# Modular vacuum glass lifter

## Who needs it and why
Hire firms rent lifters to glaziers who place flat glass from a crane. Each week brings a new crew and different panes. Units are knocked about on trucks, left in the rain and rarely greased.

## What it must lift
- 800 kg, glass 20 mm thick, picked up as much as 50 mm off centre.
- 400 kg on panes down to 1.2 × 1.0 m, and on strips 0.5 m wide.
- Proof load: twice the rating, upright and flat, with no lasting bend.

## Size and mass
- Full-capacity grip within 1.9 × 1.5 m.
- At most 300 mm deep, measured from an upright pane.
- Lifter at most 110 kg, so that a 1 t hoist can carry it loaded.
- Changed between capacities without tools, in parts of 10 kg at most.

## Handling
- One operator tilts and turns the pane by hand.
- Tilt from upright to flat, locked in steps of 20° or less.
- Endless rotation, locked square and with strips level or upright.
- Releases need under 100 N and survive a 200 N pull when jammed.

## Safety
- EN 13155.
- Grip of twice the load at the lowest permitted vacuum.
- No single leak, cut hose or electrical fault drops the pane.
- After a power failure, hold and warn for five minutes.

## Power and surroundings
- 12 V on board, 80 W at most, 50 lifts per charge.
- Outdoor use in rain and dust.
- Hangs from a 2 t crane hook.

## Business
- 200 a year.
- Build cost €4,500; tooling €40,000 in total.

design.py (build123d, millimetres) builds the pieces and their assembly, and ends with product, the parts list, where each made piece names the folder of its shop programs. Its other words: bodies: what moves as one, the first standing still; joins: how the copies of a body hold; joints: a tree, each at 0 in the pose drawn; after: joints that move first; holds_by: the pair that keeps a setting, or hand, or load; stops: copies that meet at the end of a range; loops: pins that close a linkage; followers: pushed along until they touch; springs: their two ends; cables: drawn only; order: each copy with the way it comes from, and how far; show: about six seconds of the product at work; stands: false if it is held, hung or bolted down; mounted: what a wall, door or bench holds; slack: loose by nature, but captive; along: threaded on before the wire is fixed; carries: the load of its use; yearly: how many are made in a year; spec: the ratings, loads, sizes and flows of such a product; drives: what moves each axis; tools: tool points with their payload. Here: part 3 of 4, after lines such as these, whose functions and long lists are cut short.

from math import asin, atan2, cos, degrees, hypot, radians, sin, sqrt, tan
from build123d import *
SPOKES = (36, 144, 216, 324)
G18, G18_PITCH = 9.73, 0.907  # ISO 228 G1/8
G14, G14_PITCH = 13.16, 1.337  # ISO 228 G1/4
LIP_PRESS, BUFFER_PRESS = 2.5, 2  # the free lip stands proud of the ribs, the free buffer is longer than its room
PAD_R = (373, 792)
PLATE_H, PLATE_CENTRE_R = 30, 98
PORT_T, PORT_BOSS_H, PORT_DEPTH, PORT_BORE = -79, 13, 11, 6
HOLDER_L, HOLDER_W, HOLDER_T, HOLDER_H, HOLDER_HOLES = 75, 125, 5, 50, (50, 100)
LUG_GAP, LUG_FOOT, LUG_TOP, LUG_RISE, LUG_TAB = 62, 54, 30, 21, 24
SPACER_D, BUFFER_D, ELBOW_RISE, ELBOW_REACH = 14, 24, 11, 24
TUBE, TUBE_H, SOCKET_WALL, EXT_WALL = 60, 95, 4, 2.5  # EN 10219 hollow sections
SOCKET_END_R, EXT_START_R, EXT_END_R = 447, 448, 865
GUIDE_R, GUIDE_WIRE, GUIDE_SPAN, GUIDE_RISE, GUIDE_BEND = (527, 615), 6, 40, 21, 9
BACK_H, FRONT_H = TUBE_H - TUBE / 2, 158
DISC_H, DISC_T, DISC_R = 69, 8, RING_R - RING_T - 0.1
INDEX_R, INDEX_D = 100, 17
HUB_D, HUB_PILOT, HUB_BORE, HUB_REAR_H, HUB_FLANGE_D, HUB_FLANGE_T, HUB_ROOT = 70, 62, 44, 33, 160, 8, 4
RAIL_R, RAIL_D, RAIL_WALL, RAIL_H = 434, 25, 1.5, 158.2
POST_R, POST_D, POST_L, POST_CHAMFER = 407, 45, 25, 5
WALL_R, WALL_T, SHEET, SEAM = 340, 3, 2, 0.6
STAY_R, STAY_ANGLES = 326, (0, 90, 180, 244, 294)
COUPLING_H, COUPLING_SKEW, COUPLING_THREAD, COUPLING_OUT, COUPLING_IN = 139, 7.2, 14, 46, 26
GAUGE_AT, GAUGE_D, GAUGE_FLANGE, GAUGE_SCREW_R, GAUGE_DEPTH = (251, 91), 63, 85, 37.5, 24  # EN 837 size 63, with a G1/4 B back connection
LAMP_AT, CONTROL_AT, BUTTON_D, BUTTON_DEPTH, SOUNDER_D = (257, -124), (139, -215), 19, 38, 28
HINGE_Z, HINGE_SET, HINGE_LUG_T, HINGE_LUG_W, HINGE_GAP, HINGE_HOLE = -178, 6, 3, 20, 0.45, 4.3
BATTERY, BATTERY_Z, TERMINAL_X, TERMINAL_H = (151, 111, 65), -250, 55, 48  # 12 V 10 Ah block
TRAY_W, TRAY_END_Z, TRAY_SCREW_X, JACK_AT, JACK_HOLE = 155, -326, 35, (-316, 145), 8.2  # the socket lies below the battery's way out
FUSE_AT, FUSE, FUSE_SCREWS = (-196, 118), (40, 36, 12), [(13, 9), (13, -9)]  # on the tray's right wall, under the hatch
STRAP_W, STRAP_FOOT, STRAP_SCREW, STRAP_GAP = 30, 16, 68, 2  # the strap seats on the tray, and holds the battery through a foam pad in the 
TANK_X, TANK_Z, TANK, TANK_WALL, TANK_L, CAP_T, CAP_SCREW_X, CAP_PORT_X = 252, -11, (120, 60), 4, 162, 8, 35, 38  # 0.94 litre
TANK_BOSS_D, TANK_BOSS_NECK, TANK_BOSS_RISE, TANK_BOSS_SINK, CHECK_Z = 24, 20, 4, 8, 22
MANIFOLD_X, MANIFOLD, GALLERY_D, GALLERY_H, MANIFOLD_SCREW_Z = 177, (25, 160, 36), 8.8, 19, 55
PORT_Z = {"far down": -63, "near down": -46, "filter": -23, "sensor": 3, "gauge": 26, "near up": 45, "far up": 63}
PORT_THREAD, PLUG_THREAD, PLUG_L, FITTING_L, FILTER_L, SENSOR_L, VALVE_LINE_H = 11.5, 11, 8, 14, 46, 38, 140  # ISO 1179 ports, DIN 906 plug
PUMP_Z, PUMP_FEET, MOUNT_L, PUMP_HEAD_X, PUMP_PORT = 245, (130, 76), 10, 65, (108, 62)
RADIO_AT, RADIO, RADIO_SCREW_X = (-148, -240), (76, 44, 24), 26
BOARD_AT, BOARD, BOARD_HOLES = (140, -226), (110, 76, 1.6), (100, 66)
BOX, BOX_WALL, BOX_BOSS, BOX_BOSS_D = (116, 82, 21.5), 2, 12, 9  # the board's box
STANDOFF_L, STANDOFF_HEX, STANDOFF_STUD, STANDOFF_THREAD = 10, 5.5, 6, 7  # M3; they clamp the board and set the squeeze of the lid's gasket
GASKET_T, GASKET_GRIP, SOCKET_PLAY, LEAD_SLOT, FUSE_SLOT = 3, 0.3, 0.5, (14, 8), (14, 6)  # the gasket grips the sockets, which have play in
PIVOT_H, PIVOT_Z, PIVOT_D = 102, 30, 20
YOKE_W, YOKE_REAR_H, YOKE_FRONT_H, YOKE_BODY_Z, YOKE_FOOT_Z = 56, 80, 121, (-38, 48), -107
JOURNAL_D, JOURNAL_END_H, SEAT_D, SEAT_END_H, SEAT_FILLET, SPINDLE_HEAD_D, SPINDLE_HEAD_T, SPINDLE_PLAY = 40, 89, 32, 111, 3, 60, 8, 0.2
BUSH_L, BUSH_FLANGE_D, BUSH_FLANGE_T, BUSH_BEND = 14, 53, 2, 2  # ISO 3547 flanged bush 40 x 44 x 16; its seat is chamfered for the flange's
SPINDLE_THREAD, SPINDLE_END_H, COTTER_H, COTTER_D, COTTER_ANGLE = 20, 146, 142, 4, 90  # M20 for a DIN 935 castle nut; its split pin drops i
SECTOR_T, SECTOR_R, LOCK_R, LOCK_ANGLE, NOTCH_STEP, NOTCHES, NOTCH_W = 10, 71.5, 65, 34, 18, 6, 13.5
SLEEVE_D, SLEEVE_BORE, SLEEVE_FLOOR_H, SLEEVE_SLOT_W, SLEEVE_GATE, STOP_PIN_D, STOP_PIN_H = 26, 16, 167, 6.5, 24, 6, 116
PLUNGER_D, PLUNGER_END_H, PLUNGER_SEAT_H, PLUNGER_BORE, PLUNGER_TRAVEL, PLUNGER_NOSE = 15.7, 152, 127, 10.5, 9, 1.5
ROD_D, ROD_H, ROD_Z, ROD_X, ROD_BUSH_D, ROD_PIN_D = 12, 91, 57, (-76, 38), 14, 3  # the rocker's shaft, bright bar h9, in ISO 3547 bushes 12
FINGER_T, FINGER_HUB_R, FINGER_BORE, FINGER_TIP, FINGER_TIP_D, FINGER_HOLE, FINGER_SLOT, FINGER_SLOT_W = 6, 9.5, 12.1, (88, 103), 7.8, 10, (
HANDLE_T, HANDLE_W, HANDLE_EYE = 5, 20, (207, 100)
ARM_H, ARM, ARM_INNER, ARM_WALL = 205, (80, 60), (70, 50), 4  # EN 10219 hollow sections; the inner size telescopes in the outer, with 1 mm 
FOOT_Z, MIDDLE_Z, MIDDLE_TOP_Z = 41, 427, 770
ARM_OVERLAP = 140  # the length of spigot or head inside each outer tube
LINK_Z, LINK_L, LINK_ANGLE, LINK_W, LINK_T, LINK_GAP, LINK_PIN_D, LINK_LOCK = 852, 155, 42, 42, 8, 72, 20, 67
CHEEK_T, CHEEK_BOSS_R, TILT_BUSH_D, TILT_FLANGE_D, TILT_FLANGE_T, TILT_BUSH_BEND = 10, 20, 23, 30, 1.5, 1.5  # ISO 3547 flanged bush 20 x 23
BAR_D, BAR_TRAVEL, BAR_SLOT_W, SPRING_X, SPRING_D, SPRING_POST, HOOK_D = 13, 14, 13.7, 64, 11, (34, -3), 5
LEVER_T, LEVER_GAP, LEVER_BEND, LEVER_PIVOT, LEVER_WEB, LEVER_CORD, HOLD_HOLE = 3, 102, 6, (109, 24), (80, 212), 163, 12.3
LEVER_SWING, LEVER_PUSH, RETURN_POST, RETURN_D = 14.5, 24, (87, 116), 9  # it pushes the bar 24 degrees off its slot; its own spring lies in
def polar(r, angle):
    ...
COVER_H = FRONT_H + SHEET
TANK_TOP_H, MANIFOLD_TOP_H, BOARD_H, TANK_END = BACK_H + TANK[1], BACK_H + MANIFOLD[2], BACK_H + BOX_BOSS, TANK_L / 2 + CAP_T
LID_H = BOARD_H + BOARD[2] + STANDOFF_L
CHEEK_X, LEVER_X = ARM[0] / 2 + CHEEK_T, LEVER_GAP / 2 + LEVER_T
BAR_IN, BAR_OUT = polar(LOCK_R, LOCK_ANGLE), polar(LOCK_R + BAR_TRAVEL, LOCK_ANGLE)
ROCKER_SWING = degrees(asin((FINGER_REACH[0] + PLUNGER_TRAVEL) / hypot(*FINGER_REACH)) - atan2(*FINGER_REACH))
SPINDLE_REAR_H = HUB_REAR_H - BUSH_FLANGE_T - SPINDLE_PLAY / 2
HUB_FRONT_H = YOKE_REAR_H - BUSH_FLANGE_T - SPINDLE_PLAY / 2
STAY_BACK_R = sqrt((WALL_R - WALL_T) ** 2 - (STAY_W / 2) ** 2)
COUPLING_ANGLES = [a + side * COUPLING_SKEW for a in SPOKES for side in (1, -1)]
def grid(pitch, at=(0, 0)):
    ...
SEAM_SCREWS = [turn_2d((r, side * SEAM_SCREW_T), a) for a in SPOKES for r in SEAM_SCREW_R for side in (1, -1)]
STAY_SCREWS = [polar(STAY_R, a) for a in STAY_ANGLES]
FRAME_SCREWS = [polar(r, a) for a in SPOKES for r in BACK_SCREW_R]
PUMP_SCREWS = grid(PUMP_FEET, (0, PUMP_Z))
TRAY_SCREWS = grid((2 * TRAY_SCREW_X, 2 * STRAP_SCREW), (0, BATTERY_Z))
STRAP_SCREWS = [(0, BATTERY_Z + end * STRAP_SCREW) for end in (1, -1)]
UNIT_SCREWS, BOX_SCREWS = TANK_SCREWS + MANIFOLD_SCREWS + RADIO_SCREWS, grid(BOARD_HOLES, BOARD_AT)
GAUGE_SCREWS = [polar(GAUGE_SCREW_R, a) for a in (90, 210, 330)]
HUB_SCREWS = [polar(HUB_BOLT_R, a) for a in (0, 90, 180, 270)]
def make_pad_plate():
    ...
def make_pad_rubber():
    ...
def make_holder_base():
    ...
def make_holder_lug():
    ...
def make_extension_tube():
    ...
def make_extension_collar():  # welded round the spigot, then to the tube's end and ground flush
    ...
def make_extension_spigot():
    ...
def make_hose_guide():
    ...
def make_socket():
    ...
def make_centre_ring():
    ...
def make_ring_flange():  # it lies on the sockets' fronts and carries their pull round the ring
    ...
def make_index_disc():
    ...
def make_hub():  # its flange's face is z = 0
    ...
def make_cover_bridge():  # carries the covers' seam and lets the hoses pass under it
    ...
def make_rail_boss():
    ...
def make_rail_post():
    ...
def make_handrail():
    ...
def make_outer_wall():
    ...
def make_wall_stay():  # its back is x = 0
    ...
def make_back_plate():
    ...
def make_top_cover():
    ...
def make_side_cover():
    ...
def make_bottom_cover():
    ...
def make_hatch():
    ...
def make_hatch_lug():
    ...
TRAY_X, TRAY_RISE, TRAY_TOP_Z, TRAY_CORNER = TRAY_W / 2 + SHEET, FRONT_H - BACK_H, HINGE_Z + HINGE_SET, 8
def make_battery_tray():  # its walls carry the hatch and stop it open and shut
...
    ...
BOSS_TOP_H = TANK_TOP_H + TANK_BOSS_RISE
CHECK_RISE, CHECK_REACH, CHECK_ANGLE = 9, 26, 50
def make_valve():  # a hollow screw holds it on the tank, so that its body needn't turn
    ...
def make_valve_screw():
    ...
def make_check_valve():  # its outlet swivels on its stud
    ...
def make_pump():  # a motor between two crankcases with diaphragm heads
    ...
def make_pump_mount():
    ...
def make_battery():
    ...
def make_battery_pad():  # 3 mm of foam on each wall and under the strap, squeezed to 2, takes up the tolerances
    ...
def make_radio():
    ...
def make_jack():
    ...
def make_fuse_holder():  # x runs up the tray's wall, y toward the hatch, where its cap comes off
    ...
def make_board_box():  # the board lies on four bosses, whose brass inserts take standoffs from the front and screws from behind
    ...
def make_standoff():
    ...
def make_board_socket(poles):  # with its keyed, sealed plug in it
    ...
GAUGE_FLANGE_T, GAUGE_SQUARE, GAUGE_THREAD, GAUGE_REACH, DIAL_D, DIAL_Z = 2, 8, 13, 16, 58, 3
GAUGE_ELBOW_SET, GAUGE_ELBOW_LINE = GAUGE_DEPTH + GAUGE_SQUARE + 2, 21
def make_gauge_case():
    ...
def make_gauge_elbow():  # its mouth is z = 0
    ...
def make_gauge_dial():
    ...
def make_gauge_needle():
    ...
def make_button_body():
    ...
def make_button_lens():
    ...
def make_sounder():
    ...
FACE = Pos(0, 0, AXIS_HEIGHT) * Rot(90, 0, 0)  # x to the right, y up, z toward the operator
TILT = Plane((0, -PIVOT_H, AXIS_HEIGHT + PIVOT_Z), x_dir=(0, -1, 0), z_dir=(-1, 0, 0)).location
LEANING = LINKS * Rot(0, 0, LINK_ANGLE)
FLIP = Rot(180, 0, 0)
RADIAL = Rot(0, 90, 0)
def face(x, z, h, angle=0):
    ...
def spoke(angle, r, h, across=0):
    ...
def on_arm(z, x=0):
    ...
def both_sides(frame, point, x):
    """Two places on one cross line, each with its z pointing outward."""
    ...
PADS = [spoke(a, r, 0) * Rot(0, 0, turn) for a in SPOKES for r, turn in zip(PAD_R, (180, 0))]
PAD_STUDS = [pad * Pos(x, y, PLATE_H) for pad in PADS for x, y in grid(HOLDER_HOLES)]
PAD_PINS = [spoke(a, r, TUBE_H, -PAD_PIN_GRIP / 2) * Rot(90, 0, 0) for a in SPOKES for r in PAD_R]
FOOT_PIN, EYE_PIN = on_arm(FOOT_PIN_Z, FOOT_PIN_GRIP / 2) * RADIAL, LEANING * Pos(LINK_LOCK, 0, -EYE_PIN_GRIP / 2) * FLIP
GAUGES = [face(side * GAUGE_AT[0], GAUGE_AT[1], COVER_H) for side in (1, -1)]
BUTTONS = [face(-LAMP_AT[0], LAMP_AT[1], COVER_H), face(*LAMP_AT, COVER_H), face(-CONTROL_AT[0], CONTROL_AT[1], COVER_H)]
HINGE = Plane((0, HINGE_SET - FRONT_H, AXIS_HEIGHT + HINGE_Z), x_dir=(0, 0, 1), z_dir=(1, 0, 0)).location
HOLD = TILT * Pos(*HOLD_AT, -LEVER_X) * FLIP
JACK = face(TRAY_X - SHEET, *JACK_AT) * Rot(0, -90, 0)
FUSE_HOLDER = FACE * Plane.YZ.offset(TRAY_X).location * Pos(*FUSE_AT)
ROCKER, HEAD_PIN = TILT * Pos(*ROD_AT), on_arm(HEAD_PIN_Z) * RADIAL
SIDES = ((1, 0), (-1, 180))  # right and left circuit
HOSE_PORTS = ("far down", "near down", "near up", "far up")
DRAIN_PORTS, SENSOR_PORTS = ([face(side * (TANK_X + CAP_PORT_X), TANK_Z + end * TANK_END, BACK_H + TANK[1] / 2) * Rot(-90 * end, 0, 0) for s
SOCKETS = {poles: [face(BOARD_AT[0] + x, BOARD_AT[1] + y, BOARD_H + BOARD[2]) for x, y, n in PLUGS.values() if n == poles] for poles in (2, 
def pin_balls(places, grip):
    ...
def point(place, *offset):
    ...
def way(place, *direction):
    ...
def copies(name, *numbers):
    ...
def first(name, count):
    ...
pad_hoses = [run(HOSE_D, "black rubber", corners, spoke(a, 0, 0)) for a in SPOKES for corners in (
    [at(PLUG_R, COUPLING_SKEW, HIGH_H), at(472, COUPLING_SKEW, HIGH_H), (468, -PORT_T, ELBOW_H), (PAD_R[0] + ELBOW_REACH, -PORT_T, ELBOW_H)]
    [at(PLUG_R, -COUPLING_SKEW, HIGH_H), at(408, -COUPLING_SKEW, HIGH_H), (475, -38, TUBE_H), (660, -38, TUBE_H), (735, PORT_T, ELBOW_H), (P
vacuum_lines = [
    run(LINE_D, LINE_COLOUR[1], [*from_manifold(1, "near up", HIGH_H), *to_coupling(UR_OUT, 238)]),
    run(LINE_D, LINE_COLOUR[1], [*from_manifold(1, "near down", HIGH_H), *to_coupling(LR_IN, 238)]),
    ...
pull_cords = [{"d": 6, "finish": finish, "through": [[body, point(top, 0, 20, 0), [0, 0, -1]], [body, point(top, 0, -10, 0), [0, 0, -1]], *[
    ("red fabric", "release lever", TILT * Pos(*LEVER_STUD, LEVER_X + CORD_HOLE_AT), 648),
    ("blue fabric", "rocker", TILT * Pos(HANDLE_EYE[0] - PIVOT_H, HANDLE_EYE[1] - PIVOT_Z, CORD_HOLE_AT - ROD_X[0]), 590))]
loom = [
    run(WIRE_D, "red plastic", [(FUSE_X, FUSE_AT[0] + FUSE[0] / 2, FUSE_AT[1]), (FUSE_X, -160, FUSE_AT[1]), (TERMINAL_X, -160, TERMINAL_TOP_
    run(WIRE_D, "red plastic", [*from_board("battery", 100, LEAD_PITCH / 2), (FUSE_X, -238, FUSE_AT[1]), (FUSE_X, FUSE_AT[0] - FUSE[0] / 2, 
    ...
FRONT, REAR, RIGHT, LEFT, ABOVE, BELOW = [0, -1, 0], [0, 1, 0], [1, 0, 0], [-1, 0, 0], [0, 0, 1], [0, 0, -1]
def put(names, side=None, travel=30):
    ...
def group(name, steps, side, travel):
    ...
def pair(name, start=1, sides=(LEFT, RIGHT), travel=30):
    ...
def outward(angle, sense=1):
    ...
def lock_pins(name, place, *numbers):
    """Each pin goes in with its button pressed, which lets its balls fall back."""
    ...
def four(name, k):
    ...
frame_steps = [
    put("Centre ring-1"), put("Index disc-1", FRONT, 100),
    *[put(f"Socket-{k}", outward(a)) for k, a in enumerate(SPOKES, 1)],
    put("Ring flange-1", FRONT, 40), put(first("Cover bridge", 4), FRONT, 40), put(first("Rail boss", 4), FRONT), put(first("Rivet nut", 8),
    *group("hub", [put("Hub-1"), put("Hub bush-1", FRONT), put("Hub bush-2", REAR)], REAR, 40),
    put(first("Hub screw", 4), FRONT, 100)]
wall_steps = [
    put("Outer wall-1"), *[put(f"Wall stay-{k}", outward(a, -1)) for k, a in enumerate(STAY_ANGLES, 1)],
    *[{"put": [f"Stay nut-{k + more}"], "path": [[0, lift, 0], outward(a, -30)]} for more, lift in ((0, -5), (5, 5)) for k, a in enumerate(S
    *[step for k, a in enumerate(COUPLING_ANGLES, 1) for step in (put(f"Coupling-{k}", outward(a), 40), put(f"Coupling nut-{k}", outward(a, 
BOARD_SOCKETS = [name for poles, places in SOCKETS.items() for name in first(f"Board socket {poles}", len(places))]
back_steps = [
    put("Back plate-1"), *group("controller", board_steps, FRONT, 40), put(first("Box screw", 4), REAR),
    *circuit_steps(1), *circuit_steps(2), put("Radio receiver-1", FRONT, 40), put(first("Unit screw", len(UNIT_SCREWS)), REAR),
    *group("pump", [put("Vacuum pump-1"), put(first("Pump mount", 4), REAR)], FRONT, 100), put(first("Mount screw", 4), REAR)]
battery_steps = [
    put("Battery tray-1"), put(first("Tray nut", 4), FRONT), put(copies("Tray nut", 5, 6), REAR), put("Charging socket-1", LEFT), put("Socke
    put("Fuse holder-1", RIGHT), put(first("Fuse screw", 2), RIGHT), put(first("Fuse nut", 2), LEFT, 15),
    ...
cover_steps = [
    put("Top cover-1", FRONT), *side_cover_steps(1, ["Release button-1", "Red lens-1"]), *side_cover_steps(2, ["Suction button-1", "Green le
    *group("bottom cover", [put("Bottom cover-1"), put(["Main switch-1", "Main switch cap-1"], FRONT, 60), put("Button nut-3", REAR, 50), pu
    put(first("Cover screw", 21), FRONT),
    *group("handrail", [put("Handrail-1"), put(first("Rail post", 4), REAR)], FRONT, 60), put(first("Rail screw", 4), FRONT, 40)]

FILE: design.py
yoke_steps = [
    put("Yoke block-1"), *pair("Sector plate"), put("Plunger sleeve-1", FRONT, 40), *pair("Rod bush", 1, (LEFT, RIGHT), 15), put("Plunger spring-1", REAR, 100),
    *group("plunger", [put("Index plunger-1"), put("Plunger finger-1", BELOW)], REAR, 100), put("Plunger pin-1", RIGHT, 40),
    *group("handle", [put("Plunger rod-1"), put("Plunger handle-1", LEFT), put("Cord pin-2", LEFT), put("Handle screw-1", RIGHT)], LEFT, 130), put("Rod pin-1", REAR),
    *group("foot", [put("Foot tube-1"), put("Foot cap-1", BELOW), *pair("Cheek"), *pair("Tilt bush", 1, (RIGHT, LEFT), 15), put("Return post-1", LEFT)], FRONT, 120),
    put("Tilt pin-1", RIGHT, 120), put("Tilt pin ring-1", LEFT, 15), put("Tilt pin screw-1", FRONT, 60),
    *group("lever", [put("Release lever-1"), put("Cord pin-1", LEFT), put("Cord pin screw-1", RIGHT, 20), put("Hold-open nut-1", RIGHT), put(["Hold-open plunger-1", "Hold-open latch-1"], RIGHT), put("Hold-open nut-2", LEFT, 15)], FRONT, 140),
    *pair("Lever screw"), put("Lock bar-1", RIGHT, 150), put(first("Bar clip", 2), REAR, 15), *pair("Spring post"), *pair("Lock spring"), put("Lever spring-1", way(TILT, *polar(1, RETURN_ANGLE + 90), 0), 50)]

head_steps = [
    put("Head tube-1"), put(first("Head lug", 2), REAR), put("Stop rod-1", FRONT), put("Stop rod-2", RIGHT, 100), put("Head stop-1", RIGHT, 90), put("Head plug-1", ABOVE),
    put("Link pin-1", RIGHT, 100), put("Eye link-2", LEFT), put("Link pin-2", RIGHT, 30), put("Sling roller-1", RIGHT, 90), put("Sling-1", RIGHT, 90), put("Eye link-1", RIGHT),
    put(copies("Link cap", 1, 3), RIGHT), put(copies("Link screw", 1, 3), RIGHT), put(copies("Link cap", 2, 4), LEFT), put(copies("Link screw", 2, 4), LEFT),
    lock_pins("Eye pin", EYE_PIN, 1)]

ARM_TRAVEL = ARM_OVERLAP + 15
arm_steps = [
    *group("yoke", yoke_steps, FRONT, 130),
    *group("spindle", [put("Spindle-1"), put("V-ring-1", FRONT, 130)], REAR, 130), put("Spindle washer-1", FRONT, 120), put("Castle nut-1", FRONT, 120), put("Cotter pin-1", outward(COTTER_ANGLE), 40),
    *group("middle", [put("Middle tube-1"), put("Arm spigot-1", BELOW, ARM_TRAVEL), put("Spigot bolt-1", RIGHT, 110), put("Spigot washer-1", LEFT), put("Spigot nut-1", LEFT)], ABOVE, ARM_TRAVEL),
    lock_pins("Foot pin", FOOT_PIN, 1),
    *group("head", head_steps, ABOVE, ARM_TRAVEL), put("Head pin-1", RIGHT, 90), put("Head screw-1", REAR, 50)]


def extension_steps(k, angle):
    spigot = group(f"spigot {k}", [put(f"Extension collar-{k}"), put(f"Extension spigot-{k}", outward(angle, -1))], outward(angle, -1), 30)
    return group(f"extension {k}", [put(f"Extension tube-{k}"), *spigot, put(copies("Hose guide", 2 * k - 1, 2 * k), outward(angle - 90))], outward(angle), 170)


def pad_steps(k):
    holder = group(f"holder {k}", [put(f"Holder base-{k}"), put(copies("Holder lug", 2 * k - 1, 2 * k), FRONT)], FRONT, 30)
    pad = [put(f"Pad plate-{k}"), {"put": [f"Pad rubber-{k}"], "in_place": "poured"}, put(f"Pad screen-{k}", REAR), put(f"Pad elbow-{k}", FRONT), put(four("Pad spacer", k), FRONT), put(four("Pad buffer", k), FRONT),
           *holder, put(four("Pad screw", k), FRONT, 70)]
    return group(f"pad {k}", pad, REAR, 80)


def spoke_steps(k, angle):
    """With the lifter lying pads up: the extension, its two pads, and their pins."""
    inner, outer = 2 * k - 1, 2 * k
    return [*extension_steps(k, angle), *pad_steps(inner), *pad_steps(outer), lock_pins("Pad pin", PAD_PINS[inner], inner, outer)]


order = [
    *frame_steps, *group("wall", wall_steps, FRONT, 100), *group("back", back_steps, REAR, 110), put(first("Frame screw", 8) + first("Back screw", 5), REAR),
    *group("battery", battery_steps, FRONT, 110), put(first("Tray screw", 4), REAR), *cover_steps, *arm_steps,
    *[step for k, a in enumerate(SPOKES, 1) for step in spoke_steps(k, a)],
    {"put": ["Crane hook-1", "Hook latch-1", "Crane chain-1"], "path": [[0, 0, -70], [110, 0, 0]]}, put("Glass pane-1", REAR)]


# ---- Pieces

def made(name, material, finish, **more):
    return {name: {"folder": name.lower().replace(" ", "_"), "material": material, "finish": finish, **more}}


def bought(name, material, finish, grams, *threads):
    return {"bought": name, "material": material, "finish": finish, **({"grams": grams} if grams else {}), **({"threads": list(threads)} if threads else {})}


def thread(male, d, pitch, start, end, x=0, y=0):
    return {"male": male, "d": d, "pitch": pitch, "from": [x, y, start], "to": [x, y, end]}


STEEL, BENDING_STEEL, STAINLESS, SHEET_ALUMINIUM, ALLOY_STEEL = "structural steel S355", "mild steel S235", "stainless steel 304", "aluminium 5052-H32", "alloy steel 42CrMo4"  # bought hardened and tempered
GALVANIZED = ("Centre ring", "Ring flange", "Index disc", "Socket", "Cover bridge", "Rail boss", "Extension tube", "Extension collar", "Extension spigot", "Hose guide",
              "Foot tube", "Foot cap", "Cheek", "Middle tube", "Arm spigot", "Head tube", "Head lug", "Stop rod")
PLATED = ("Holder base", "Holder lug", "Yoke block", "Plunger sleeve", "Release lever", "Eye link", "Plunger rod", "Plunger finger", "Plunger handle")
ORANGE = "#ee7622 paint"
GAUGE_NAME = "vacuum gauge 63 mm with front flange, 0 to -1 bar"
GREEN_NAME, RED_NAME, SWITCH_NAME = "push button 19 mm 3 A with green lamp 12 V 20 mA", "push button 19 mm 3 A with red lamp 12 V 20 mA", "latching push switch 19 mm 12 V 16 A"
VALVE_NAME = "latching 3/2 solenoid valve with banjo G1/4, two coils 12 V 5 W"
HOLD_NAME, HOOK_NAME = "cam action indexing plunger M12x1.5, pin 8", "clevis sling hook 2 t with 8 mm chain"
BUTTON_THREAD = thread(True, BUTTON_D, 1, 0, -14)

pieces = {}
for name in GALVANIZED + PLATED:
    pieces |= made(name, {"Cover bridge": BENDING_STEEL, "Hose guide": BENDING_STEEL, "Ring flange": "structural steel S500MC"}.get(name, STEEL), "zinc steel")
for name in ("Handrail", "Rail post", "Link cap"):
    pieces |= made(name, STAINLESS, "stainless steel")
for name in ("Outer wall", "Wall stay", "Back plate", "Battery tray", "Battery strap", "Tank cap"):
    pieces |= made(name, SHEET_ALUMINIUM, "aluminium")
for name in ("Top cover", "Side cover", "Bottom cover", "Hatch", "Hatch lug"):
    pieces |= made(name, SHEET_ALUMINIUM, ORANGE)
for name in ("Spindle", "Tilt pin", "Lock bar", "Index plunger", "Link pin"):
    pieces |= made(name, ALLOY_STEEL, "zinc steel")
pieces |= made("Tank boss", "aluminium 5052-H32", "aluminium") | made("Manifold", "aluminium 6061-T6", "aluminium")
for name in ("Lock spring", "Lever spring", "Plunger spring"):
    pieces |= made(name, STAINLESS, "stainless steel")
pieces |= made("Hub", "steel C45", "zinc steel") | made("Tank tube", "aluminium 6063-T6", "aluminium") | made("Sling roller", "acetal (POM)", "white plastic")
pieces |= made("Pad plate", "aluminium A356", "aluminium") | made("Pad rubber", "rubber EPDM", "#454545 rubber") | made("Control board", "FR4", "green")
pieces |= made("Sector plate", "wear steel 450 HB", "zinc steel") | made("Head pin", ALLOY_STEEL, "blackened steel") | made("Cord pin", "stainless steel 303", "stainless steel")
pieces |= made("Spring post", "stainless steel 303", "stainless steel", threads=[thread(True, 6, 1, -POST_RELIEF[1], -POST_STUD)])
pieces |= made("Box lid", SHEET_ALUMINIUM, "aluminium") | made("Box gasket", "foam", "black rubber")
pieces["Cheek"]["threads"] = [thread(False, 6, 1, CHEEK_T, 0, *p) for p in (LEVER_PIVOT, SPRING_POST)]
pieces |= {name: {"bought": size} if "CLINCH" in size or "JACK" in size else {"bought": size, "finish": "stainless steel"} for name, size in {
    "Link screw": "ISO10642 M6x16", "Rail screw": "ISO7380 M8x20", "Frame screw": "ISO7380 M5x12", "Back screw": "ISO7380 M5x8", "Cover screw": "ISO7380 M5x8", "Gauge screw": "ISO7380 M3x8",
    "Fuse screw": "ISO7380 M4x20", "Fuse nut": "ISO10511 M4", "Hinge screw": "ISO7380 M4x12", "Strap screw": "ISO7380 M4x6", "Tray screw": "ISO7380 M4x6", "Unit screw": "ISO7380 M4x10", "Mount screw": "ISO7380 M4x6",
    "Tilt pin screw": "ISO4026 M8x8", "Gauge nut": "ISO10511 M3", "Hinge nut": "ISO10511 M4", "Socket nut": "ISO4035 M8x1", "Handle screw": "ISO10642 M5x12", "Hold-open nut": "ISO4035 M12x1.5",
    "Spigot nut": "ISO7040 M12", "Spigot washer": "ISO7089 M12", "Stay nut": "CLINCH M5", "Tray nut": "CLINCH M4", "Spindle washer": "ISO7089 M20",
    "Box screw": "ISO7380 M3x8", "Lid screw": "ISO7380 M3x8", "Bar clip": "DIN6799 9", "Charging socket": "JACK 5.5x2.1"}.items()}
pieces["Hub screw"] = {"bought": "ISO10642 M6x16 10.9", "finish": "zinc steel"}  # zinc flake, tightened to 12 N m, so that the disc doesn't slip on the hub
for name, grip in (("Pad pin", PAD_PIN_GRIP), ("Foot pin", FOOT_PIN_GRIP), ("Eye pin", EYE_PIN_GRIP)):
    size = f"push-button ball lock pin 16 x {grip}"
    pieces |= {name: bought(size, "stainless steel 420", "stainless steel", 145), f"{name} knob": bought(size, "PA6", "black plastic", 18),
               f"{name} button": bought(size, "PA6", "#1455d0 plastic", 2), f"{name} ball": bought(size, "stainless steel 420", "stainless steel", None)}
for name in ("Pad screw", "Head screw"):
    pieces[name] = bought("flanged button head screw ISO 7380-2 M8 x 40", STAINLESS, "stainless steel", 18, thread(True, 8, 1.25, 0, -40))
for name in ("Cord pin screw", "Return post"):
    pieces[name] = bought("low head shoulder screw 6.5 x 6 M5", STAINLESS, "stainless steel", 4, thread(True, 5, 0.8, -6, -15))
for name in ("Gallery plug", "Drain plug"):
    pieces[name] = bought("socket plug DIN 906 R1/8", "brass", "brass", 3, thread(True, G18, G18_PITCH, 0, -PLUG_L))
for poles in SOCKETS:
    pieces[f"Board socket {poles}"] = bought(f"sealed socket and plug JST JWPF, {poles} poles, 3 A", "PBT-GF30", "white plastic", 2)
pieces |= {
    "Hub bush": bought("flanged PTFE-lined bronze bush ISO 3547 40 x 44 x 16", "phosphor bronze", "bronze", 45),
    "Tilt bush": bought("flanged PTFE-lined bronze bush ISO 3547 20 x 23 x 11.5", "phosphor bronze", "bronze", 13),
    "V-ring": bought("V-ring seal V-60A", "rubber NBR", "black rubber", 6),
    "Spigot bolt": bought("hexagon shoulder bolt 16 x 80 M12", STAINLESS, "stainless steel", 180, thread(True, 12, 1.75, -ARM[0], -ARM[0] - 19)),

    "Hinge washer": bought("disc spring washer DIN 2093 A 8, 0.6 high, 210 N at 0.45", "stainless spring steel 301", "stainless steel", None),
    "Rivet nut": bought("blind rivet nut M5, flush head", "steel", "zinc steel", None, thread(False, 5, 0.8, 4, 12)),
    "Castle nut": bought("castle nut DIN 935 M20", "steel", "zinc steel", 70, thread(False, SPINDLE_THREAD, 2.5, 0, 15.5)),
    "Cotter pin": bought("split pin ISO 1234 4 x 36", "steel", "zinc steel", 4) | {"set": True},
    "Rod pin": bought("spring pin ISO 8752 3 x 18", "spring steel", "zinc steel", None),
    "Plunger pin": bought("spring pin ISO 8752 6 x 26", "spring steel", "zinc steel", 4),
    "Rod bush": bought("PTFE-lined bronze bush ISO 3547 12 x 14 x 10", "phosphor bronze", "bronze", 3),
    "Head stop": bought("spring pin ISO 8752 6 x 80", "spring steel", "zinc steel", 11),
    "Tilt pin ring": bought("circlip DIN 471 20", "spring steel", "blackened steel", 1),
    "Head plug": bought("ribbed tube plug 70 x 50", "LDPE", "black plastic", 14),
    "Lever screw": bought("low head shoulder screw 8 x 4.5 M6", STAINLESS, "stainless steel", 6, thread(True, 6, 1, -4.5, -12.5)),
    "Hold-open plunger": bought(HOLD_NAME, "steel", "zinc steel", 35, thread(True, 12, 1.5, 20, -11)),
    "Hold-open latch": bought(HOLD_NAME, "PA6", "black plastic", 12),
    "Pad spacer": bought("spacer sleeve 14 x 8.4 x 25", STAINLESS, "stainless steel", 19),
    "Pad buffer": bought("rubber spring 24 x 14.5 x 22", "rubber NR", "black rubber", 7),
    "Pad screen": bought("flanged inlet screen 6 mm", STAINLESS, "stainless steel", None),
    "Pad elbow": bought("swivel hose elbow G1/8 for 6 mm bore", "brass", "brass", 25, thread(True, G18, G18_PITCH, 0, -7)),
    "Coupling": bought("self-sealing bulkhead quick coupling NW 5 with hose plug", "brass", "brass", 65, thread(True, COUPLING_THREAD, 1, 0, -14)),
    "Coupling nut": bought("bulkhead nut M14x1", "brass", "brass", 6, thread(False, COUPLING_THREAD, 1, 0, 5)),
    "Hose fitting": bought("push-in fitting G1/8 for 8 mm tube", "brass", "nickel", 11, thread(True, G18, G18_PITCH, 0, -6)),
    "Gauge fitting": bought("push-in fitting G1/8 for 4 mm tube", "brass", "nickel", 9, thread(True, G18, G18_PITCH, 0, -6)),
    "Gauge elbow": bought("swivel push-in elbow, female G1/4, for 4 mm tube", "brass", "nickel", 22, thread(False, G14, G14_PITCH, 0, -12)),
    "Filter": bought("vacuum filter G1/8 with water-repellent membrane and swivel outlet", "PA6", "clear", 35, thread(True, G18, G18_PITCH, 0, -6)),
    "Vacuum sensor": bought("vacuum transmitter G1/8, 0 to -1 bar, 5 V 8 mA, output 0.5 to 4.5 V", "brass", "brass", 60, thread(True, G18, G18_PITCH, 0, -6)),
    "Suction valve": bought(VALVE_NAME, "aluminium", "black plastic", 200),
    "Valve screw": bought(VALVE_NAME, "brass", "nickel", 30, thread(True, G14, G14_PITCH, 0, -9)),
    "Check valve": bought("swivel elbow check valve G1/4 for 8 mm tube", "brass", "brass", 45, thread(True, G14, G14_PITCH, 0, -9)),
    "Vacuum pump": bought("twin-head diaphragm vacuum pump 12 V 66 W, 2 x 20 l/min, to -0.85 bar", "aluminium", "aluminium", 2400, *[thread(False, 4, 0.7, 0, 8, *p) for p in grid(PUMP_FEET)]),
    "Pump mount": bought("rubber mount 15 x 10 M4", "rubber NR", "black rubber", 7, thread(False, 4, 0.7, 0, 6), thread(True, 4, 0.7, MOUNT_L, MOUNT_L + 7)),
    "Battery": bought("sealed lead-acid battery 12 V 10 Ah", "ABS", "black plastic", 3300),
    "Battery pad": bought("self-adhesive foam strip 30 x 3", "foam", "black rubber", 1),
    "Radio receiver": bought("two-channel radio receiver 12 V 0.6 W", "ABS", "grey plastic", 70, *[thread(False, 4, 0.7, 0, 10, side * RADIO_SCREW_X) for side in (1, -1)]),
    "Fuse holder": bought("sealed blade fuse holder with 15 A fuse", "PA6", "black plastic", 20),
    "Board box": bought("open instrument box 116 x 82 x 21.5 with brass M3 inserts", "ABS", "black plastic", 45, *[thread(False, 3, 0.5, 0, BOX_BOSS, *p) for p in grid(BOARD_HOLES)]),
    "Standoff": bought("hexagon standoff M3 x 10, male and female", "brass", "nickel", 2, thread(True, 3, 0.5, 0, -STANDOFF_STUD), thread(False, 3, 0.5, STANDOFF_L, STANDOFF_L - STANDOFF_THREAD)),
    "Gauge case": bought(GAUGE_NAME, "steel", "black paint", 130, thread(True, G14, G14_PITCH, -GAUGE_DEPTH - GAUGE_SQUARE, -GAUGE_DEPTH - GAUGE_SQUARE - GAUGE_THREAD)),
    "Gauge dial": bought(GAUGE_NAME, "aluminium", "white paint", 7),
    "Gauge needle": bought(GAUGE_NAME, "aluminium", "black paint", 1),
    "Suction button": bought(GREEN_NAME, STAINLESS, "stainless steel", 22, BUTTON_THREAD),
    "Green lens": bought(GREEN_NAME, "PC", "#129a28 plastic", 1),
    "Release button": bought(RED_NAME, STAINLESS, "stainless steel", 22, BUTTON_THREAD),
    "Red lens": bought(RED_NAME, "PC", "#c62828 plastic", 1),
    "Main switch": bought(SWITCH_NAME, "PA6", "black plastic", 15, BUTTON_THREAD),
    "Main switch cap": bought(SWITCH_NAME, "PC", "white plastic", 1),
    "Button nut": bought("panel nut M19x1", "brass", "nickel", 4, thread(False, BUTTON_D, 1, 0, 3)),
    "Sounder": bought("panel sounder 3 to 24 V, 20 mA and 95 dB at 12 V", "ABS", "light grey plastic", 18, thread(True, SOUNDER_D, 1.5, 0, -14)),
    "Sounder nut": bought("panel nut M28x1.5", "PA6", "black plastic", 2, thread(False, SOUNDER_D, 1.5, 0, 4)),
    "Sling": bought("endless webbing sling 1 t", "fabric", "#6a6a6a fabric", 200),
    "Crane hook": bought(HOOK_NAME, "steel", ORANGE, 600),
    "Hook latch": bought(HOOK_NAME, "steel", "zinc steel", None),
    "Crane chain": bought(HOOK_NAME, "steel", "zinc steel", 110),
    "Glass pane": bought("glass pane 1990 x 1700 x 20", "glass", "clear", 169000) | {"prop": True}}

# Steel is MAG welded, stainless steel and aluminium TIG welded. The tanks' seams are airtight, and ground flush where the tanks stand.
welds = [
    ("Index disc-1", "Centre ring-1"), ("Ring flange-1", "Centre ring-1"), ("Foot cap-1", "Foot tube-1"), *[(a, "Hatch-1") for a in first("Hatch lug", 2)], *[(a, "Outer wall-1") for a in first("Wall stay", 5)],
    *[pair for k in range(1, 5) for pair in (
        (f"Socket-{k}", "Centre ring-1"), (f"Socket-{k}", "Ring flange-1"), (f"Cover bridge-{k}", f"Socket-{k}"), (f"Cover bridge-{k}", "Centre ring-1"), (f"Rail boss-{k}", f"Socket-{k}"), (f"Rail post-{k}", "Handrail-1"),
        (f"Extension spigot-{k}", f"Extension collar-{k}"), (f"Extension collar-{k}", f"Extension tube-{k}"), (f"Tank cap-{k}", f"Tank tube-{(k + 1) // 2}"), (f"Tank boss-{k}", f"Tank tube-{(k + 1) // 2}"))],
    *[(f"Hose guide-{k}", f"Extension tube-{(k + 1) // 2}") for k in range(1, 9)], *[(f"Holder lug-{k}", f"Holder base-{(k + 1) // 2}") for k in range(1, 17)],
    *[pair for k in (1, 2) for pair in ((f"Sector plate-{k}", "Yoke block-1"), (f"Cheek-{k}", "Foot tube-1"), (f"Head lug-{k}", "Head tube-1"), ("Stop rod-2", f"Head lug-{k}"))],
    ("Plunger sleeve-1", "Yoke block-1"), ("Plunger handle-1", "Plunger rod-1"), ("Stop rod-1", "Head tube-1")]
presses = [
    *[(a, "Hub-1") for a in first("Hub bush", 2)], *[(f"Tilt bush-{k}", f"Cheek-{k}") for k in (1, 2)], *[(f"Stay nut-{k + 1}", f"Wall stay-{k % 5 + 1}") for k in range(10)],
    *[(a, "Battery tray-1") for a in first("Tray nut", 6)], *[(f"Rod bush-{k}", f"Sector plate-{k}") for k in (1, 2)],
    *[(f"Gauge {part}-{k}", f"Gauge dial-{k}") for k in (1, 2) for part in ("needle", "case")],  # the needle turns inside the bought gauge
    ("V-ring-1", "Spindle-1"), ("Plunger pin-1", "Index plunger-1"), ("Rod pin-1", "Plunger finger-1"), ("Rod pin-1", "Plunger rod-1"),
    *[(f"{pin} knob-{k}", f"{pin} button-{k}") for pin, count in (("Pad pin", 8), ("Foot pin", 1), ("Eye pin", 1)) for k in range(1, count + 1)],  # the button slides in its knob
    ("Head stop-1", "Head tube-1"), ("Head plug-1", "Head tube-1")]
snaps = [("Tilt pin ring-1", "Tilt pin-1"), *[(a, "Lock bar-1") for a in first("Bar clip", 2)]]
joins = {
    "weld": welds, "press": presses, "snap": snaps, "rests": [("Sling-1", "Crane hook-1")],
    "crimp": [(f"Rivet nut-{k}", f"Socket-{(k + 1) // 2}") for k in range(1, 9)],
    "overmould": [(f"Pad rubber-{k}", f"Pad plate-{k}") for k in range(1, 9)],
    "solder": [(a, "Control board-1") for a in BOARD_SOCKETS],
    "glue": [*[(f"Pad screen-{k}", f"Pad plate-{k}") for k in range(1, 9)], *[(a, "Battery tray-1") for a in first("Battery pad", 2)], ("Battery pad-3", "Battery strap-1")]}

bodies = {
    "crane": ["Crane hook-1", "Hook latch-1", "Crane chain-1", "Sling-1"],
    "arm": ["Foot tube-1", "Foot cap-1", *first("Cheek", 2), *first("Tilt bush", 2), *first("Lever screw", 2), *first("Spring post", 2), *first("Lock spring", 2), "Return post-1", "Lever spring-1",
            "Middle tube-1", "Arm spigot-1", "Spigot bolt-1", "Spigot washer-1", "Spigot nut-1", *[f"{pin}{part}" for pin in ("Foot pin", "Eye pin") for part in ("-1", " knob-1", " button-1", " ball-1", " ball-2")],
            "Head tube-1", "Head pin-1", "Head screw-1", "Head stop-1", "Head plug-1", *first("Head lug", 2), *first("Stop rod", 2),
            *first("Eye link", 2), *first("Link pin", 2), *first("Link cap", 4), *first("Link screw", 4), "Sling roller-1"],
    "release lever": ["Release lever-1", "Cord pin-1", "Cord pin screw-1", "Hold-open plunger-1", "Hold-open latch-1", *first("Hold-open nut", 2)],
    "lock bar": ["Lock bar-1", *first("Bar clip", 2)],
    "yoke": ["Yoke block-1", *first("Sector plate", 2), *first("Rod bush", 2), "Plunger sleeve-1", "Plunger spring-1", "Spindle-1", "V-ring-1", "Spindle washer-1", "Castle nut-1", "Cotter pin-1", "Tilt pin-1", "Tilt pin ring-1", "Tilt pin screw-1"],
    "rocker": ["Plunger rod-1", "Plunger finger-1", "Rod pin-1", "Plunger handle-1", "Cord pin-2", "Handle screw-1"],
    "plunger": ["Index plunger-1", "Plunger pin-1"],
    "hatch": ["Hatch-1", *first("Hatch lug", 2)]}


def all_copies(steps):
    return [name for step in steps for name in (all_copies(step["steps"]) if "group" in step else step["put"]) if name[0] != "@"]


bodies["frame"] = [name for name in all_copies(order) if not any(name in members for members in bodies.values())]
AXLE, PLUNGER_AT, ROCKED = point(FACE), point(face(0, INDEX_R, DISC_H)), round(ROCKER_SWING, 2)

product = {
    "name": "Modular vacuum glass lifter, 800 kg",
    "yearly": 200,
    "pieces": pieces,
    "bodies": bodies,
    "joins": [[*two, kind] for kind, twos in joins.items() for two in twos],
    "joints": [
        {"name": "swing", "type": "hinge", "on": "crane", "moves": "arm", "at": point(LEANING, LINK_L, 0, 0), "axis": RIGHT, "slack": True},
        {"name": "tilt", "type": "hinge", "on": "arm", "moves": "yoke", "at": point(TILT), "axis": LEFT, "range": [0, 90], "after": {"tilt release": LEVER_SWING}, "holds_by": ["Lock bar-1", "Sector plate-1"]},
        {"name": "rotation", "type": "hinge", "on": "yoke", "moves": "frame", "at": point(face(0, 0, DISC_H - 15)), "axis": REAR, "after": {"rotation release": ROCKED}, "holds_by": ["Index plunger-1", "Index disc-1"]},
        {"name": "tilt release", "type": "hinge", "on": "arm", "moves": "release lever", "at": point(TILT, *LEVER_PIVOT, 0), "axis": RIGHT, "range": [0, LEVER_SWING]},
        {"name": "tilt lock", "type": "turn-slide", "about": RIGHT, "on": "arm", "moves": "lock bar", "at": point(TILT, *BAR_IN, 0), "axis": way(TILT, *polar(1, LOCK_ANGLE), 0), "range": [0, BAR_TRAVEL]},
        {"name": "rotation release", "type": "hinge", "on": "yoke", "moves": "rocker", "at": point(ROCKER), "axis": RIGHT, "range": [0, ROCKED]},
        {"name": "rotation lock", "type": "slide", "on": "yoke", "moves": "plunger", "at": PLUNGER_AT, "axis": FRONT, "range": [0, PLUNGER_TRAVEL]},
        {"name": "hatch", "type": "hinge", "on": "frame", "moves": "hatch", "at": point(HINGE), "axis": LEFT, "range": [0, 90], "holds_by": ["Hinge washer-1", "Hatch lug-1"]}],
    "followers": [{"joint": "tilt lock.slide", "between": ["Lock bar-1", "Release lever-1"], "toward": -1}],
    "loops": [{"type": "slot", "between": ["plunger", "rocker"], "at": point(face(0, *FINGER_TIP[::-1])), "axis": RIGHT, "along": ABOVE}],
    "stops": [
        {"joint": "tilt", "at": 0, "between": ["Plunger sleeve-1", "Foot tube-1"]}, {"joint": "tilt", "at": 90, "between": ["Yoke block-1", "Foot tube-1"]},
        *[{"joint": "tilt lock.slide", "at": end, "between": ["Lock bar-1", "Cheek-1"]} for end in (0, BAR_TRAVEL)],
        {"joint": "tilt release", "at": 0, "between": ["Release lever-1", "Foot tube-1"]},
        *[{"joint": "rotation lock", "at": end, "between": ["Plunger pin-1", "Plunger sleeve-1"]} for end in (0, PLUNGER_TRAVEL)],
        *[{"joint": "hatch", "at": end, "between": ["Hatch-1", "Battery tray-1"]} for end in (0, 90)]],
    "springs": [
        *[{"copy": f"Lock spring-{k}", "from": ["arm", point(TILT, *SPRING_POST, side * SPRING_X)], "to": ["lock bar", point(TILT, *BAR_IN, side * SPRING_X)]} for k, side in ((1, 1), (2, -1))],
        {"copy": "Lever spring-1", "from": ["arm", point(TILT, *RETURN_POST, RETURN_X)], "to": ["release lever", point(TILT, *LEVER_STUD, RETURN_X)]},
        {"copy": "Plunger spring-1", "from": ["plunger", point(face(0, INDEX_R, PLUNGER_SEAT_H))], "to": ["yoke", point(face(0, INDEX_R, SLEEVE_FLOOR_H))]}],
    "cables": pad_hoses + vacuum_lines + pull_cords + loom,
    "order": order,
    "show": [
        {"move": {"tilt release": LEVER_SWING}, "seconds": 0.3}, {"move": {"tilt": 90}, "seconds": 1.5}, {"move": {"tilt release": 0}, "seconds": 0.2},
        {"move": {"rotation release": ROCKED}, "seconds": 0.2}, {"move": {"rotation": 360}, "seconds": 2.8}, {"move": {"rotation release": 0}, "seconds": 0.2},
        {"move": {"tilt release": LEVER_SWING}, "seconds": 0.2}, {"move": {"tilt": 0}, "seconds": 1.5}, {"move": {"tilt release": 0}, "seconds": 0.3}],
    "drives": [],  # both axes are moved by hand; the only motor is the pump's
    "tools": [{"on": "Hub-1", "at": AXLE, "payload_kg": 800}],
    "carries": [{"on": first("Pad plate", 8), "newtons": 7850}],
    "stands": False,
    "mounted": ["Crane chain-1", "Crane hook-1"],
    "spec": {"grams": 97000, "volts": 12, "watts": 80}}

if __name__ == "__main__":
    pad_plate, pad_rubber, holder_base, holder_lug = make_pad_plate(), make_pad_rubber(), make_holder_base(), make_holder_lug()
    spacer, buffer = make_sleeve(SPACER_D, 8.4, HOLDER_H + HOLDER_T - PLATE_H), make_sleeve(BUFFER_D, SPACER_D + 0.5, HOLDER_H - PLATE_H + BUFFER_PRESS)
    flanged_screw, elbow, screen = make_flanged_screw(), make_elbow(), make_screen()
    pad_pin, ball, knob, button = make_lock_pin(PAD_PIN_GRIP, 26), make_pin_ball(), make_pin_knob(), make_pin_button()
    extension, collar, spigot, guide = make_extension_tube(), make_extension_collar(), make_extension_spigot(), make_hose_guide()
    socket, bridge, rail_boss, rail_post, stay, side_cover = make_socket(), make_cover_bridge(), make_rail_boss(), make_rail_post(), make_wall_stay(), make_side_cover()
    m3x8, m4x6, m4x10, m4x12, m4x20, m5x8, m5x12, m8x20 = (make_button_screw(*size) for size in ((3, 8), (4, 6), (4, 10), (4, 12), (4, 20), (5, 8), (5, 12), (8, 20)))
    countersunk, stay_nut, tray_nut = make_countersunk_screw(6, 16), make_clinch_nut(5), make_clinch_nut(4)
    hub_bush = make_flanged_bush(JOURNAL_D, HUB_BORE, BUSH_L, BUSH_FLANGE_D, BUSH_FLANGE_T, BUSH_BEND)
    tilt_bush = make_flanged_bush(PIVOT_D + 0.03, TILT_BUSH_D, CHEEK_T, TILT_FLANGE_D, TILT_FLANGE_T, TILT_BUSH_BEND)
    coupling, coupling_nut, fitting, gauge_fitting, pipe_plug = make_coupling(), make_nut(COUPLING_THREAD, 19, 5), make_fitting(6), make_fitting(3), make_set_screw(G18, PLUG_L, 5)
    tank_tube, tank_cap, tank_boss, manifold, mount = make_tank_tube(), make_tank_cap(), make_tank_boss(), make_manifold(), make_pump_mount()
    line_filter, vacuum_sensor, valve, valve_screw, check_valve = make_filter(), make_vacuum_sensor(), make_valve(), make_valve_screw(), make_check_valve()
    gauge_case, gauge_dial, gauge_needle, gauge_elbow, gauge_nut = make_gauge_case(), make_gauge_dial(), make_gauge_needle(), make_gauge_elbow(), make_nut(3, 5.5, 2.4, 1.6)
    button_body, button_lens, button_nut = make_button_body(), make_button_lens(), make_nut(BUTTON_D, 22, 3)
    battery_pad, hatch_lug, disc_spring, m4_nut = make_battery_pad(), make_hatch_lug(), make_sleeve(8, 4.2, HINGE_GAP), make_nut(4, 7, 3.2, 1.8)
    sector, cheek, head_lug, stop_rod, eye_link, link_pin, link_cap = make_sector_plate(), make_cheek(), make_head_lug(), make_stop_rod(), make_eye_link(), make_link_pin(), make_link_cap()
    lever_screw, bar_clip, spring_post, lock_spring = make_shoulder_screw(8, 4.5, 6, 8, 13, 3, 4), make_clip(CLIP_GROOVE[0], 18.5, 1.1, 7.6), make_spring_post(), make_lock_spring()
    cord_pin, hold_nut, rivet_nut, rod_bush = make_cord_pin(), make_nut(12, 18, 6), make_rivet_nut(), make_sleeve(ROD_BUSH_D, ROD_D + 0.06, SECTOR_T)
    spring_screw, standoff, board_socket = make_shoulder_screw(6.5, 6, 5, 9, 10, 3, 3), make_standoff(), {poles: make_board_socket(poles) for poles in SOCKETS}

    assembly = Compound(children=[
        face(0, 0, BACK_H) * make_centre_ring(),  # Centre ring-1
        face(0, 0, TUBE_H + TUBE / 2) * make_ring_flange(),  # Ring flange-1
        face(0, 0, DISC_H) * make_index_disc(),  # Index disc-1
        *[spoke(a, PAD_R[0], TUBE_H) * socket for a in SPOKES],  # Socket
        *[spoke(a, 0, TUBE_H + TUBE / 2) * bridge for a in SPOKES],  # Cover bridge
        *[spoke(a, POST_R, TUBE_H + TUBE / 2) * rail_boss for a in SPOKES],  # Rail boss
        face(0, 0, DISC_H) * make_hub(),  # Hub-1
        face(0, 0, HUB_FRONT_H) * hub_bush,  # Hub bush-1
        face(0, 0, HUB_REAR_H) * FLIP * hub_bush,  # Hub bush-2
        *[face(x, z, DISC_H + DISC_T) * countersunk for x, z in HUB_SCREWS],  # Hub screw
        face(0, 0, RAIL_H) * make_handrail(),  # Handrail-1
        *[spoke(a, POST_R, TUBE_H + TUBE / 2) * rail_post for a in SPOKES],  # Rail post
        *[spoke(a, POST_R, TUBE_H + TUBE / 2 + POST_L) * m8x20 for a in SPOKES],  # Rail screw
        *[spoke(a, PAD_R[1], TUBE_H) * extension for a in SPOKES],  # Extension tube
        *[spoke(a, EXT_START_R, TUBE_H) * RADIAL * collar for a in SPOKES],  # Extension collar
        *[spoke(a, PAD_R[0], TUBE_H) * spigot for a in SPOKES],  # Extension spigot
        *[spoke(a, r, TUBE_H, -TUBE / 2) * Rot(90, 0, 0) * Rot(0, 0, 90) * guide for a in SPOKES for r in GUIDE_R],  # Hose guide
        *[pad * pad_plate for pad in PADS],  # Pad plate
        *[pad * pad_rubber for pad in PADS],  # Pad rubber
        *[pad * Pos(0, 0, HOLDER_H) * holder_base for pad in PADS],  # Holder base
        *[pad * Pos(0, y, TUBE_H) * Rot(90, 0, 0) * holder_lug for pad in PADS for y in (LUG_GAP / 2 + HOLDER_T, -LUG_GAP / 2)],  # Holder lug
        *[stud * Pos(0, 0, -BUFFER_PRESS / 2) * buffer for stud in PAD_STUDS],  # Pad buffer
        *[stud * spacer for stud in PAD_STUDS],  # Pad spacer
        *[stud * Pos(0, 0, HOLDER_H + HOLDER_T - PLATE_H) * flanged_screw for stud in PAD_STUDS],  # Pad screw
        *[pad * Pos(0, PORT_T, PORT_BOSS_H) * screen for pad in PADS],  # Pad screen
        *[pad * Pos(0, PORT_T, PLATE_H) * elbow for pad in PADS],  # Pad elbow
        *[place * pad_pin for place in PAD_PINS],  # Pad pin
        *[place * knob for place in PAD_PINS],  # Pad pin knob
        *[place * button for place in PAD_PINS],  # Pad pin button
        *[place * ball for place in pin_balls(PAD_PINS, PAD_PIN_GRIP)],  # Pad pin ball
        face(0, 0, BACK_H) * make_outer_wall(),  # Outer wall-1
        *[spoke(a, STAY_BACK_R, BACK_H) * stay for a in STAY_ANGLES],  # Wall stay
        *[face(x, z, BACK_H + SHEET) * stay_nut for x, z in STAY_SCREWS],  # Stay nut
        *[face(x, z, FRONT_H - SHEET) * FLIP * stay_nut for x, z in STAY_SCREWS],  # Stay nut
        *[spoke(a, WALL_R, COUPLING_H) * RADIAL * coupling for a in COUPLING_ANGLES],  # Coupling
        *[spoke(a, WALL_R - WALL_T - 0.13, COUPLING_H) * RADIAL * FLIP * coupling_nut for a in COUPLING_ANGLES],  # Coupling nut
        face(0, 0, BACK_H - SHEET) * make_back_plate(),  # Back plate-1
        *[face(x, z, BACK_H) * rivet_nut for x, z in FRAME_SCREWS],  # Rivet nut
        *[face(x, z, BACK_H - SHEET) * FLIP * m5x12 for x, z in FRAME_SCREWS],  # Frame screw
        *[face(x, z, BACK_H - SHEET) * FLIP * m5x8 for x, z in STAY_SCREWS],  # Back screw
        face(0, 0, FRONT_H) * make_top_cover(),  # Top cover-1
        face(0, 0, FRONT_H) * side_cover,  # Side cover-1
        face(0, 0, COVER_H) * Rot(0, 180, 0) * side_cover,  # Side cover-2
        face(0, 0, FRONT_H) * make_bottom_cover(),  # Bottom cover-1
        *[face(x, z, COVER_H) * m5x8 for x, z in SEAM_SCREWS + STAY_SCREWS],  # Cover screw
        *[place * gauge_case for place in GAUGES],  # Gauge case
        *[place * gauge_dial for place in GAUGES],  # Gauge dial
        *[place * gauge_needle for place in GAUGES],  # Gauge needle
        *[place * Pos(0, 0, -GAUGE_ELBOW_SET) * Rot(0, 0, turn) * gauge_elbow for place, (_, turn) in zip(GAUGES, SIDES)],  # Gauge elbow
        *[place * Pos(x, y, GAUGE_FLANGE_T) * m3x8 for place in GAUGES for x, y in GAUGE_SCREWS],  # Gauge screw
        *[place * Pos(x, y, -SHEET) * FLIP * gauge_nut for place in GAUGES for x, y in GAUGE_SCREWS],  # Gauge nut
        BUTTONS[0] * button_body,  # Suction button-1
        BUTTONS[0] * button_lens,  # Green lens-1
        BUTTONS[1] * button_body,  # Release button-1
        BUTTONS[1] * button_lens,  # Red lens-1
        BUTTONS[2] * button_body,  # Main switch-1
        BUTTONS[2] * button_lens,  # Main switch cap-1
        *[place * Pos(0, 0, -SHEET) * FLIP * button_nut for place in BUTTONS],  # Button nut
        face(*CONTROL_AT, COVER_H) * make_sounder(),  # Sounder-1

        face(*CONTROL_AT, FRONT_H) * FLIP * make_nut(SOUNDER_D, 32, 4),  # Sounder nut-1
        face(0, 0, FRONT_H) * make_hatch(),  # Hatch-1
        *[HINGE * Pos(0, 0, x) * hatch_lug for x in (TRAY_X + HINGE_GAP, -TRAY_X - HINGE_GAP - HINGE_LUG_T)],  # Hatch lug
        *[place * disc_spring for place in both_sides(HINGE, (0, 0), TRAY_X)],  # Hinge washer
        *[place * m4x12 for place in both_sides(HINGE, (0, 0), TRAY_X + HINGE_GAP + HINGE_LUG_T)],  # Hinge screw
        *[place * FLIP * m4_nut for place in both_sides(HINGE, (0, 0), TRAY_X - SHEET)],  # Hinge nut
        face(0, 0, BACK_H) * make_battery_tray(),  # Battery tray-1
        face(0, BATTERY_Z, BACK_H + SHEET) * make_battery(),  # Battery-1
        *[face(side * TRAY_W / 2, BATTERY_Z, BACK_H + 15, turn) * battery_pad for side, turn in SIDES],  # Battery pad
        face(STRAP_W / 2, BATTERY_Z, BACK_H + SHEET + BATTERY[2] + STRAP_GAP) * Rot(0, -90, 0) * battery_pad,  # Battery pad-3
        face(0, BATTERY_Z, BACK_H + SHEET) * make_battery_strap(),  # Battery strap-1
        *[face(x, z, BACK_H + SHEET) * tray_nut for x, z in TRAY_SCREWS],  # Tray nut
        *[face(x, z, BACK_H) * FLIP * tray_nut for x, z in STRAP_SCREWS],  # Tray nut
        *[face(x, z, BACK_H + 2 * SHEET) * m4x6 for x, z in STRAP_SCREWS],  # Strap screw
        *[face(x, z, BACK_H - SHEET) * FLIP * m4x6 for x, z in TRAY_SCREWS],  # Tray screw
        JACK * make_jack(),  # Charging socket-1
        JACK * Pos(0, 0, -SHEET) * FLIP * make_nut(8, 13, 4),  # Socket nut-1
        FUSE_HOLDER * make_fuse_holder(),  # Fuse holder-1
        *[FUSE_HOLDER * Pos(*p, FUSE[2]) * m4x20 for p in FUSE_SCREWS],  # Fuse screw
        *[FUSE_HOLDER * Pos(*p, -SHEET) * FLIP * m4_nut for p in FUSE_SCREWS],  # Fuse nut
        *[face(side * TANK_X, TANK_Z, BACK_H + TANK[1] / 2) * tank_tube for side, _ in SIDES],  # Tank tube
        *[face(side * TANK_X, TANK_Z + end * (TANK_L + CAP_T) / 2, BACK_H + TANK[1] / 2, turn) * Rot(90, 0, 0) * Pos(0, 0, -CAP_T / 2) * tank_cap for side, turn in SIDES for end in (1, -1)],  # Tank cap
        *[place * pipe_plug for place in DRAIN_PORTS],  # Drain plug
        *[face(side * TANK_X, z, TANK_TOP_H) * tank_boss for side, _ in SIDES for z in (PORT_Z["filter"], CHECK_Z)],  # Tank boss
        *[face(side * TANK_X, PORT_Z["filter"], BOSS_TOP_H, turn) * valve for side, turn in SIDES],  # Suction valve
        *[face(side * TANK_X, PORT_Z["filter"], BOSS_TOP_H, turn) * valve_screw for side, turn in SIDES],  # Valve screw
        *[face(side * TANK_X, CHECK_Z, BOSS_TOP_H, turn + side * CHECK_ANGLE) * check_valve for side, turn in SIDES],  # Check valve
        *[face(side * MANIFOLD_X, 0, BACK_H) * manifold for side, _ in SIDES],  # Manifold
        *[face(side * MANIFOLD_X, end * MANIFOLD[1] / 2, BACK_H + GALLERY_H) * Rot(-90 * end, 0, 0) * pipe_plug for side, _ in SIDES for end in (1, -1)],  # Gallery plug
        *[face(side * MANIFOLD_X, PORT_Z[port], MANIFOLD_TOP_H) * fitting for side, _ in SIDES for port in HOSE_PORTS],  # Hose fitting
        *[face(side * MANIFOLD_X, PORT_Z["gauge"], MANIFOLD_TOP_H) * gauge_fitting for side, _ in SIDES],  # Gauge fitting
        *[face(side * MANIFOLD_X, PORT_Z["filter"], MANIFOLD_TOP_H, turn) * line_filter for side, turn in SIDES],  # Filter
        *[face(side * MANIFOLD_X, PORT_Z["sensor"], MANIFOLD_TOP_H, turn) * vacuum_sensor for side, turn in SIDES],  # Vacuum sensor
        *[place * Rot(0, 0, 90) * vacuum_sensor for place in SENSOR_PORTS],  # Vacuum sensor
        face(*RADIO_AT, BACK_H) * make_radio(),  # Radio receiver-1
        *[face(x, z, BACK_H - SHEET) * FLIP * m4x10 for x, z in UNIT_SCREWS],  # Unit screw
        face(0, PUMP_Z, BACK_H + MOUNT_L) * make_pump(),  # Vacuum pump-1
        *[face(x, z, BACK_H) * mount for x, z in PUMP_SCREWS],  # Pump mount
        *[face(x, z, BACK_H - SHEET) * FLIP * m4x6 for x, z in PUMP_SCREWS],  # Mount screw
        face(*BOARD_AT, BACK_H) * make_board_box(),  # Board box-1
        *[face(x, z, BACK_H - SHEET) * FLIP * m3x8 for x, z in BOX_SCREWS],  # Box screw
        face(*BOARD_AT, BOARD_H) * make_control_board(),  # Control board-1
        *[place * board_socket[2] for place in SOCKETS[2]],  # Board socket 2
        *[place * board_socket[3] for place in SOCKETS[3]],  # Board socket 3
        *[place * board_socket[4] for place in SOCKETS[4]],  # Board socket 4
        *[face(x, z, LID_H - STANDOFF_L) * standoff for x, z in BOX_SCREWS],  # Standoff
        face(*BOARD_AT, LID_H - GASKET_T) * make_box_gasket(),  # Box gasket-1
        face(*BOARD_AT, LID_H) * make_box_lid(),  # Box lid-1
        *[face(x, z, LID_H + SHEET) * m3x8 for x, z in BOX_SCREWS],  # Lid screw
        face(0, 0, YOKE_REAR_H) * make_yoke_block(),  # Yoke block-1
        *[TILT * Pos(0, 0, x) * sector for x in (YOKE_W / 2, -YOKE_W / 2 - SECTOR_T)],  # Sector plate
        face(0, INDEX_R, YOKE_REAR_H) * make_plunger_sleeve(),  # Plunger sleeve-1
        face(0, 0, SPINDLE_REAR_H, COTTER_ANGLE) * make_spindle(),  # Spindle-1
        face(0, 0, SPINDLE_REAR_H) * make_v_ring(),  # V-ring-1
        face(0, 0, YOKE_FRONT_H) * make_sleeve(37, 21, 3),  # Spindle washer-1
        face(0, 0, YOKE_FRONT_H + 3, COTTER_ANGLE - 30) * make_castle_nut(),  # Castle nut-1
        face(0, 0, COTTER_H, COTTER_ANGLE) * make_cotter_pin(),  # Cotter pin-1
        TILT * Pos(0, 0, -TILT_GRIP / 2) * make_tilt_pin(),  # Tilt pin-1
        TILT * Pos(0, 0, TILT_GRIP / 2 + 0.05) * make_clip(CIRCLIP_GROOVE[0], 25, 1.2, 3),  # Tilt pin ring-1
        face(0, PIVOT_Z, PIVOT_H + PIVOT_D / 2 - 0.02 + 8) * make_set_screw(8, 8, 4),  # Tilt pin screw-1
        face(0, INDEX_R, DISC_H) * make_index_plunger(),  # Index plunger-1
        face(0, INDEX_R, PLUNGER_SEAT_H) * make_plunger_spring(),  # Plunger spring-1
        face(-SLEEVE_D / 2, INDEX_R, STOP_PIN_H) * RADIAL * make_sleeve(STOP_PIN_D, 3.6, SLEEVE_D),  # Plunger pin-1
        *[place * rod_bush for place in both_sides(ROCKER, (0, 0), YOKE_W / 2)],  # Rod bush
        ROCKER * make_plunger_rod(),  # Plunger rod-1
        ROCKER * Pos(0, 0, -FINGER_T / 2) * make_plunger_finger(),  # Plunger finger-1
        face(0, ROD_Z, ROD_H - 9) * make_sleeve(ROD_PIN_D, 1.8, 18),  # Rod pin-1
        ROCKER * Pos(0, 0, -ROD_X[0] - HANDLE_T) * make_plunger_handle(),  # Plunger handle-1
        TILT * Pos(*LEVER_STUD, LEVER_X) * cord_pin,  # Cord pin-1
        ROCKER * Pos(*HANDLE_REACH, -ROD_X[0]) * cord_pin,  # Cord pin-2
        TILT * Pos(*LEVER_STUD, LEVER_GAP / 2 - 6) * FLIP * spring_screw,  # Cord pin screw-1
        ROCKER * Pos(*HANDLE_REACH, -ROD_X[0] - HANDLE_T) * FLIP * make_countersunk_screw(5, 12),  # Handle screw-1
        on_arm(FOOT_Z) * make_foot_tube(),  # Foot tube-1
        on_arm(FOOT_Z) * make_foot_cap(),  # Foot cap-1
        TILT * Pos(*RETURN_POST, ARM[0] / 2 + 6) * spring_screw,  # Return post-1
        TILT * Pos(*RETURN_POST, RETURN_X) * Rot(0, 0, RETURN_ANGLE) * RADIAL * Pos(0, 0, RETURN_HOOK) * make_lever_spring(),  # Lever spring-1
        *[TILT * Pos(0, 0, x) * cheek for x in (ARM[0] / 2, -CHEEK_X)],  # Cheek
        *[place * FLIP * tilt_bush for place in both_sides(TILT, (0, 0), ARM[0] / 2)],  # Tilt bush
        TILT * make_release_lever(),  # Release lever-1
        *[place * lever_screw for place in both_sides(TILT, LEVER_PIVOT, CHEEK_X + 4.5)],  # Lever screw
        HOLD * make_hold_plunger(),  # Hold-open plunger-1
        HOLD * Rot(0, 0, -130) * make_hold_latch(),  # Hold-open latch-1
        HOLD * hold_nut,  # Hold-open nut-1
        HOLD * Pos(0, 0, -LEVER_T) * FLIP * hold_nut,  # Hold-open nut-2
        TILT * Pos(*BAR_IN) * make_lock_bar(),  # Lock bar-1
        *[place * bar_clip for place in both_sides(TILT, BAR_IN, BAR_CLIP_X + 0.02)],  # Bar clip
        *[place * spring_post for place in both_sides(TILT, SPRING_POST, CHEEK_X)],  # Spring post
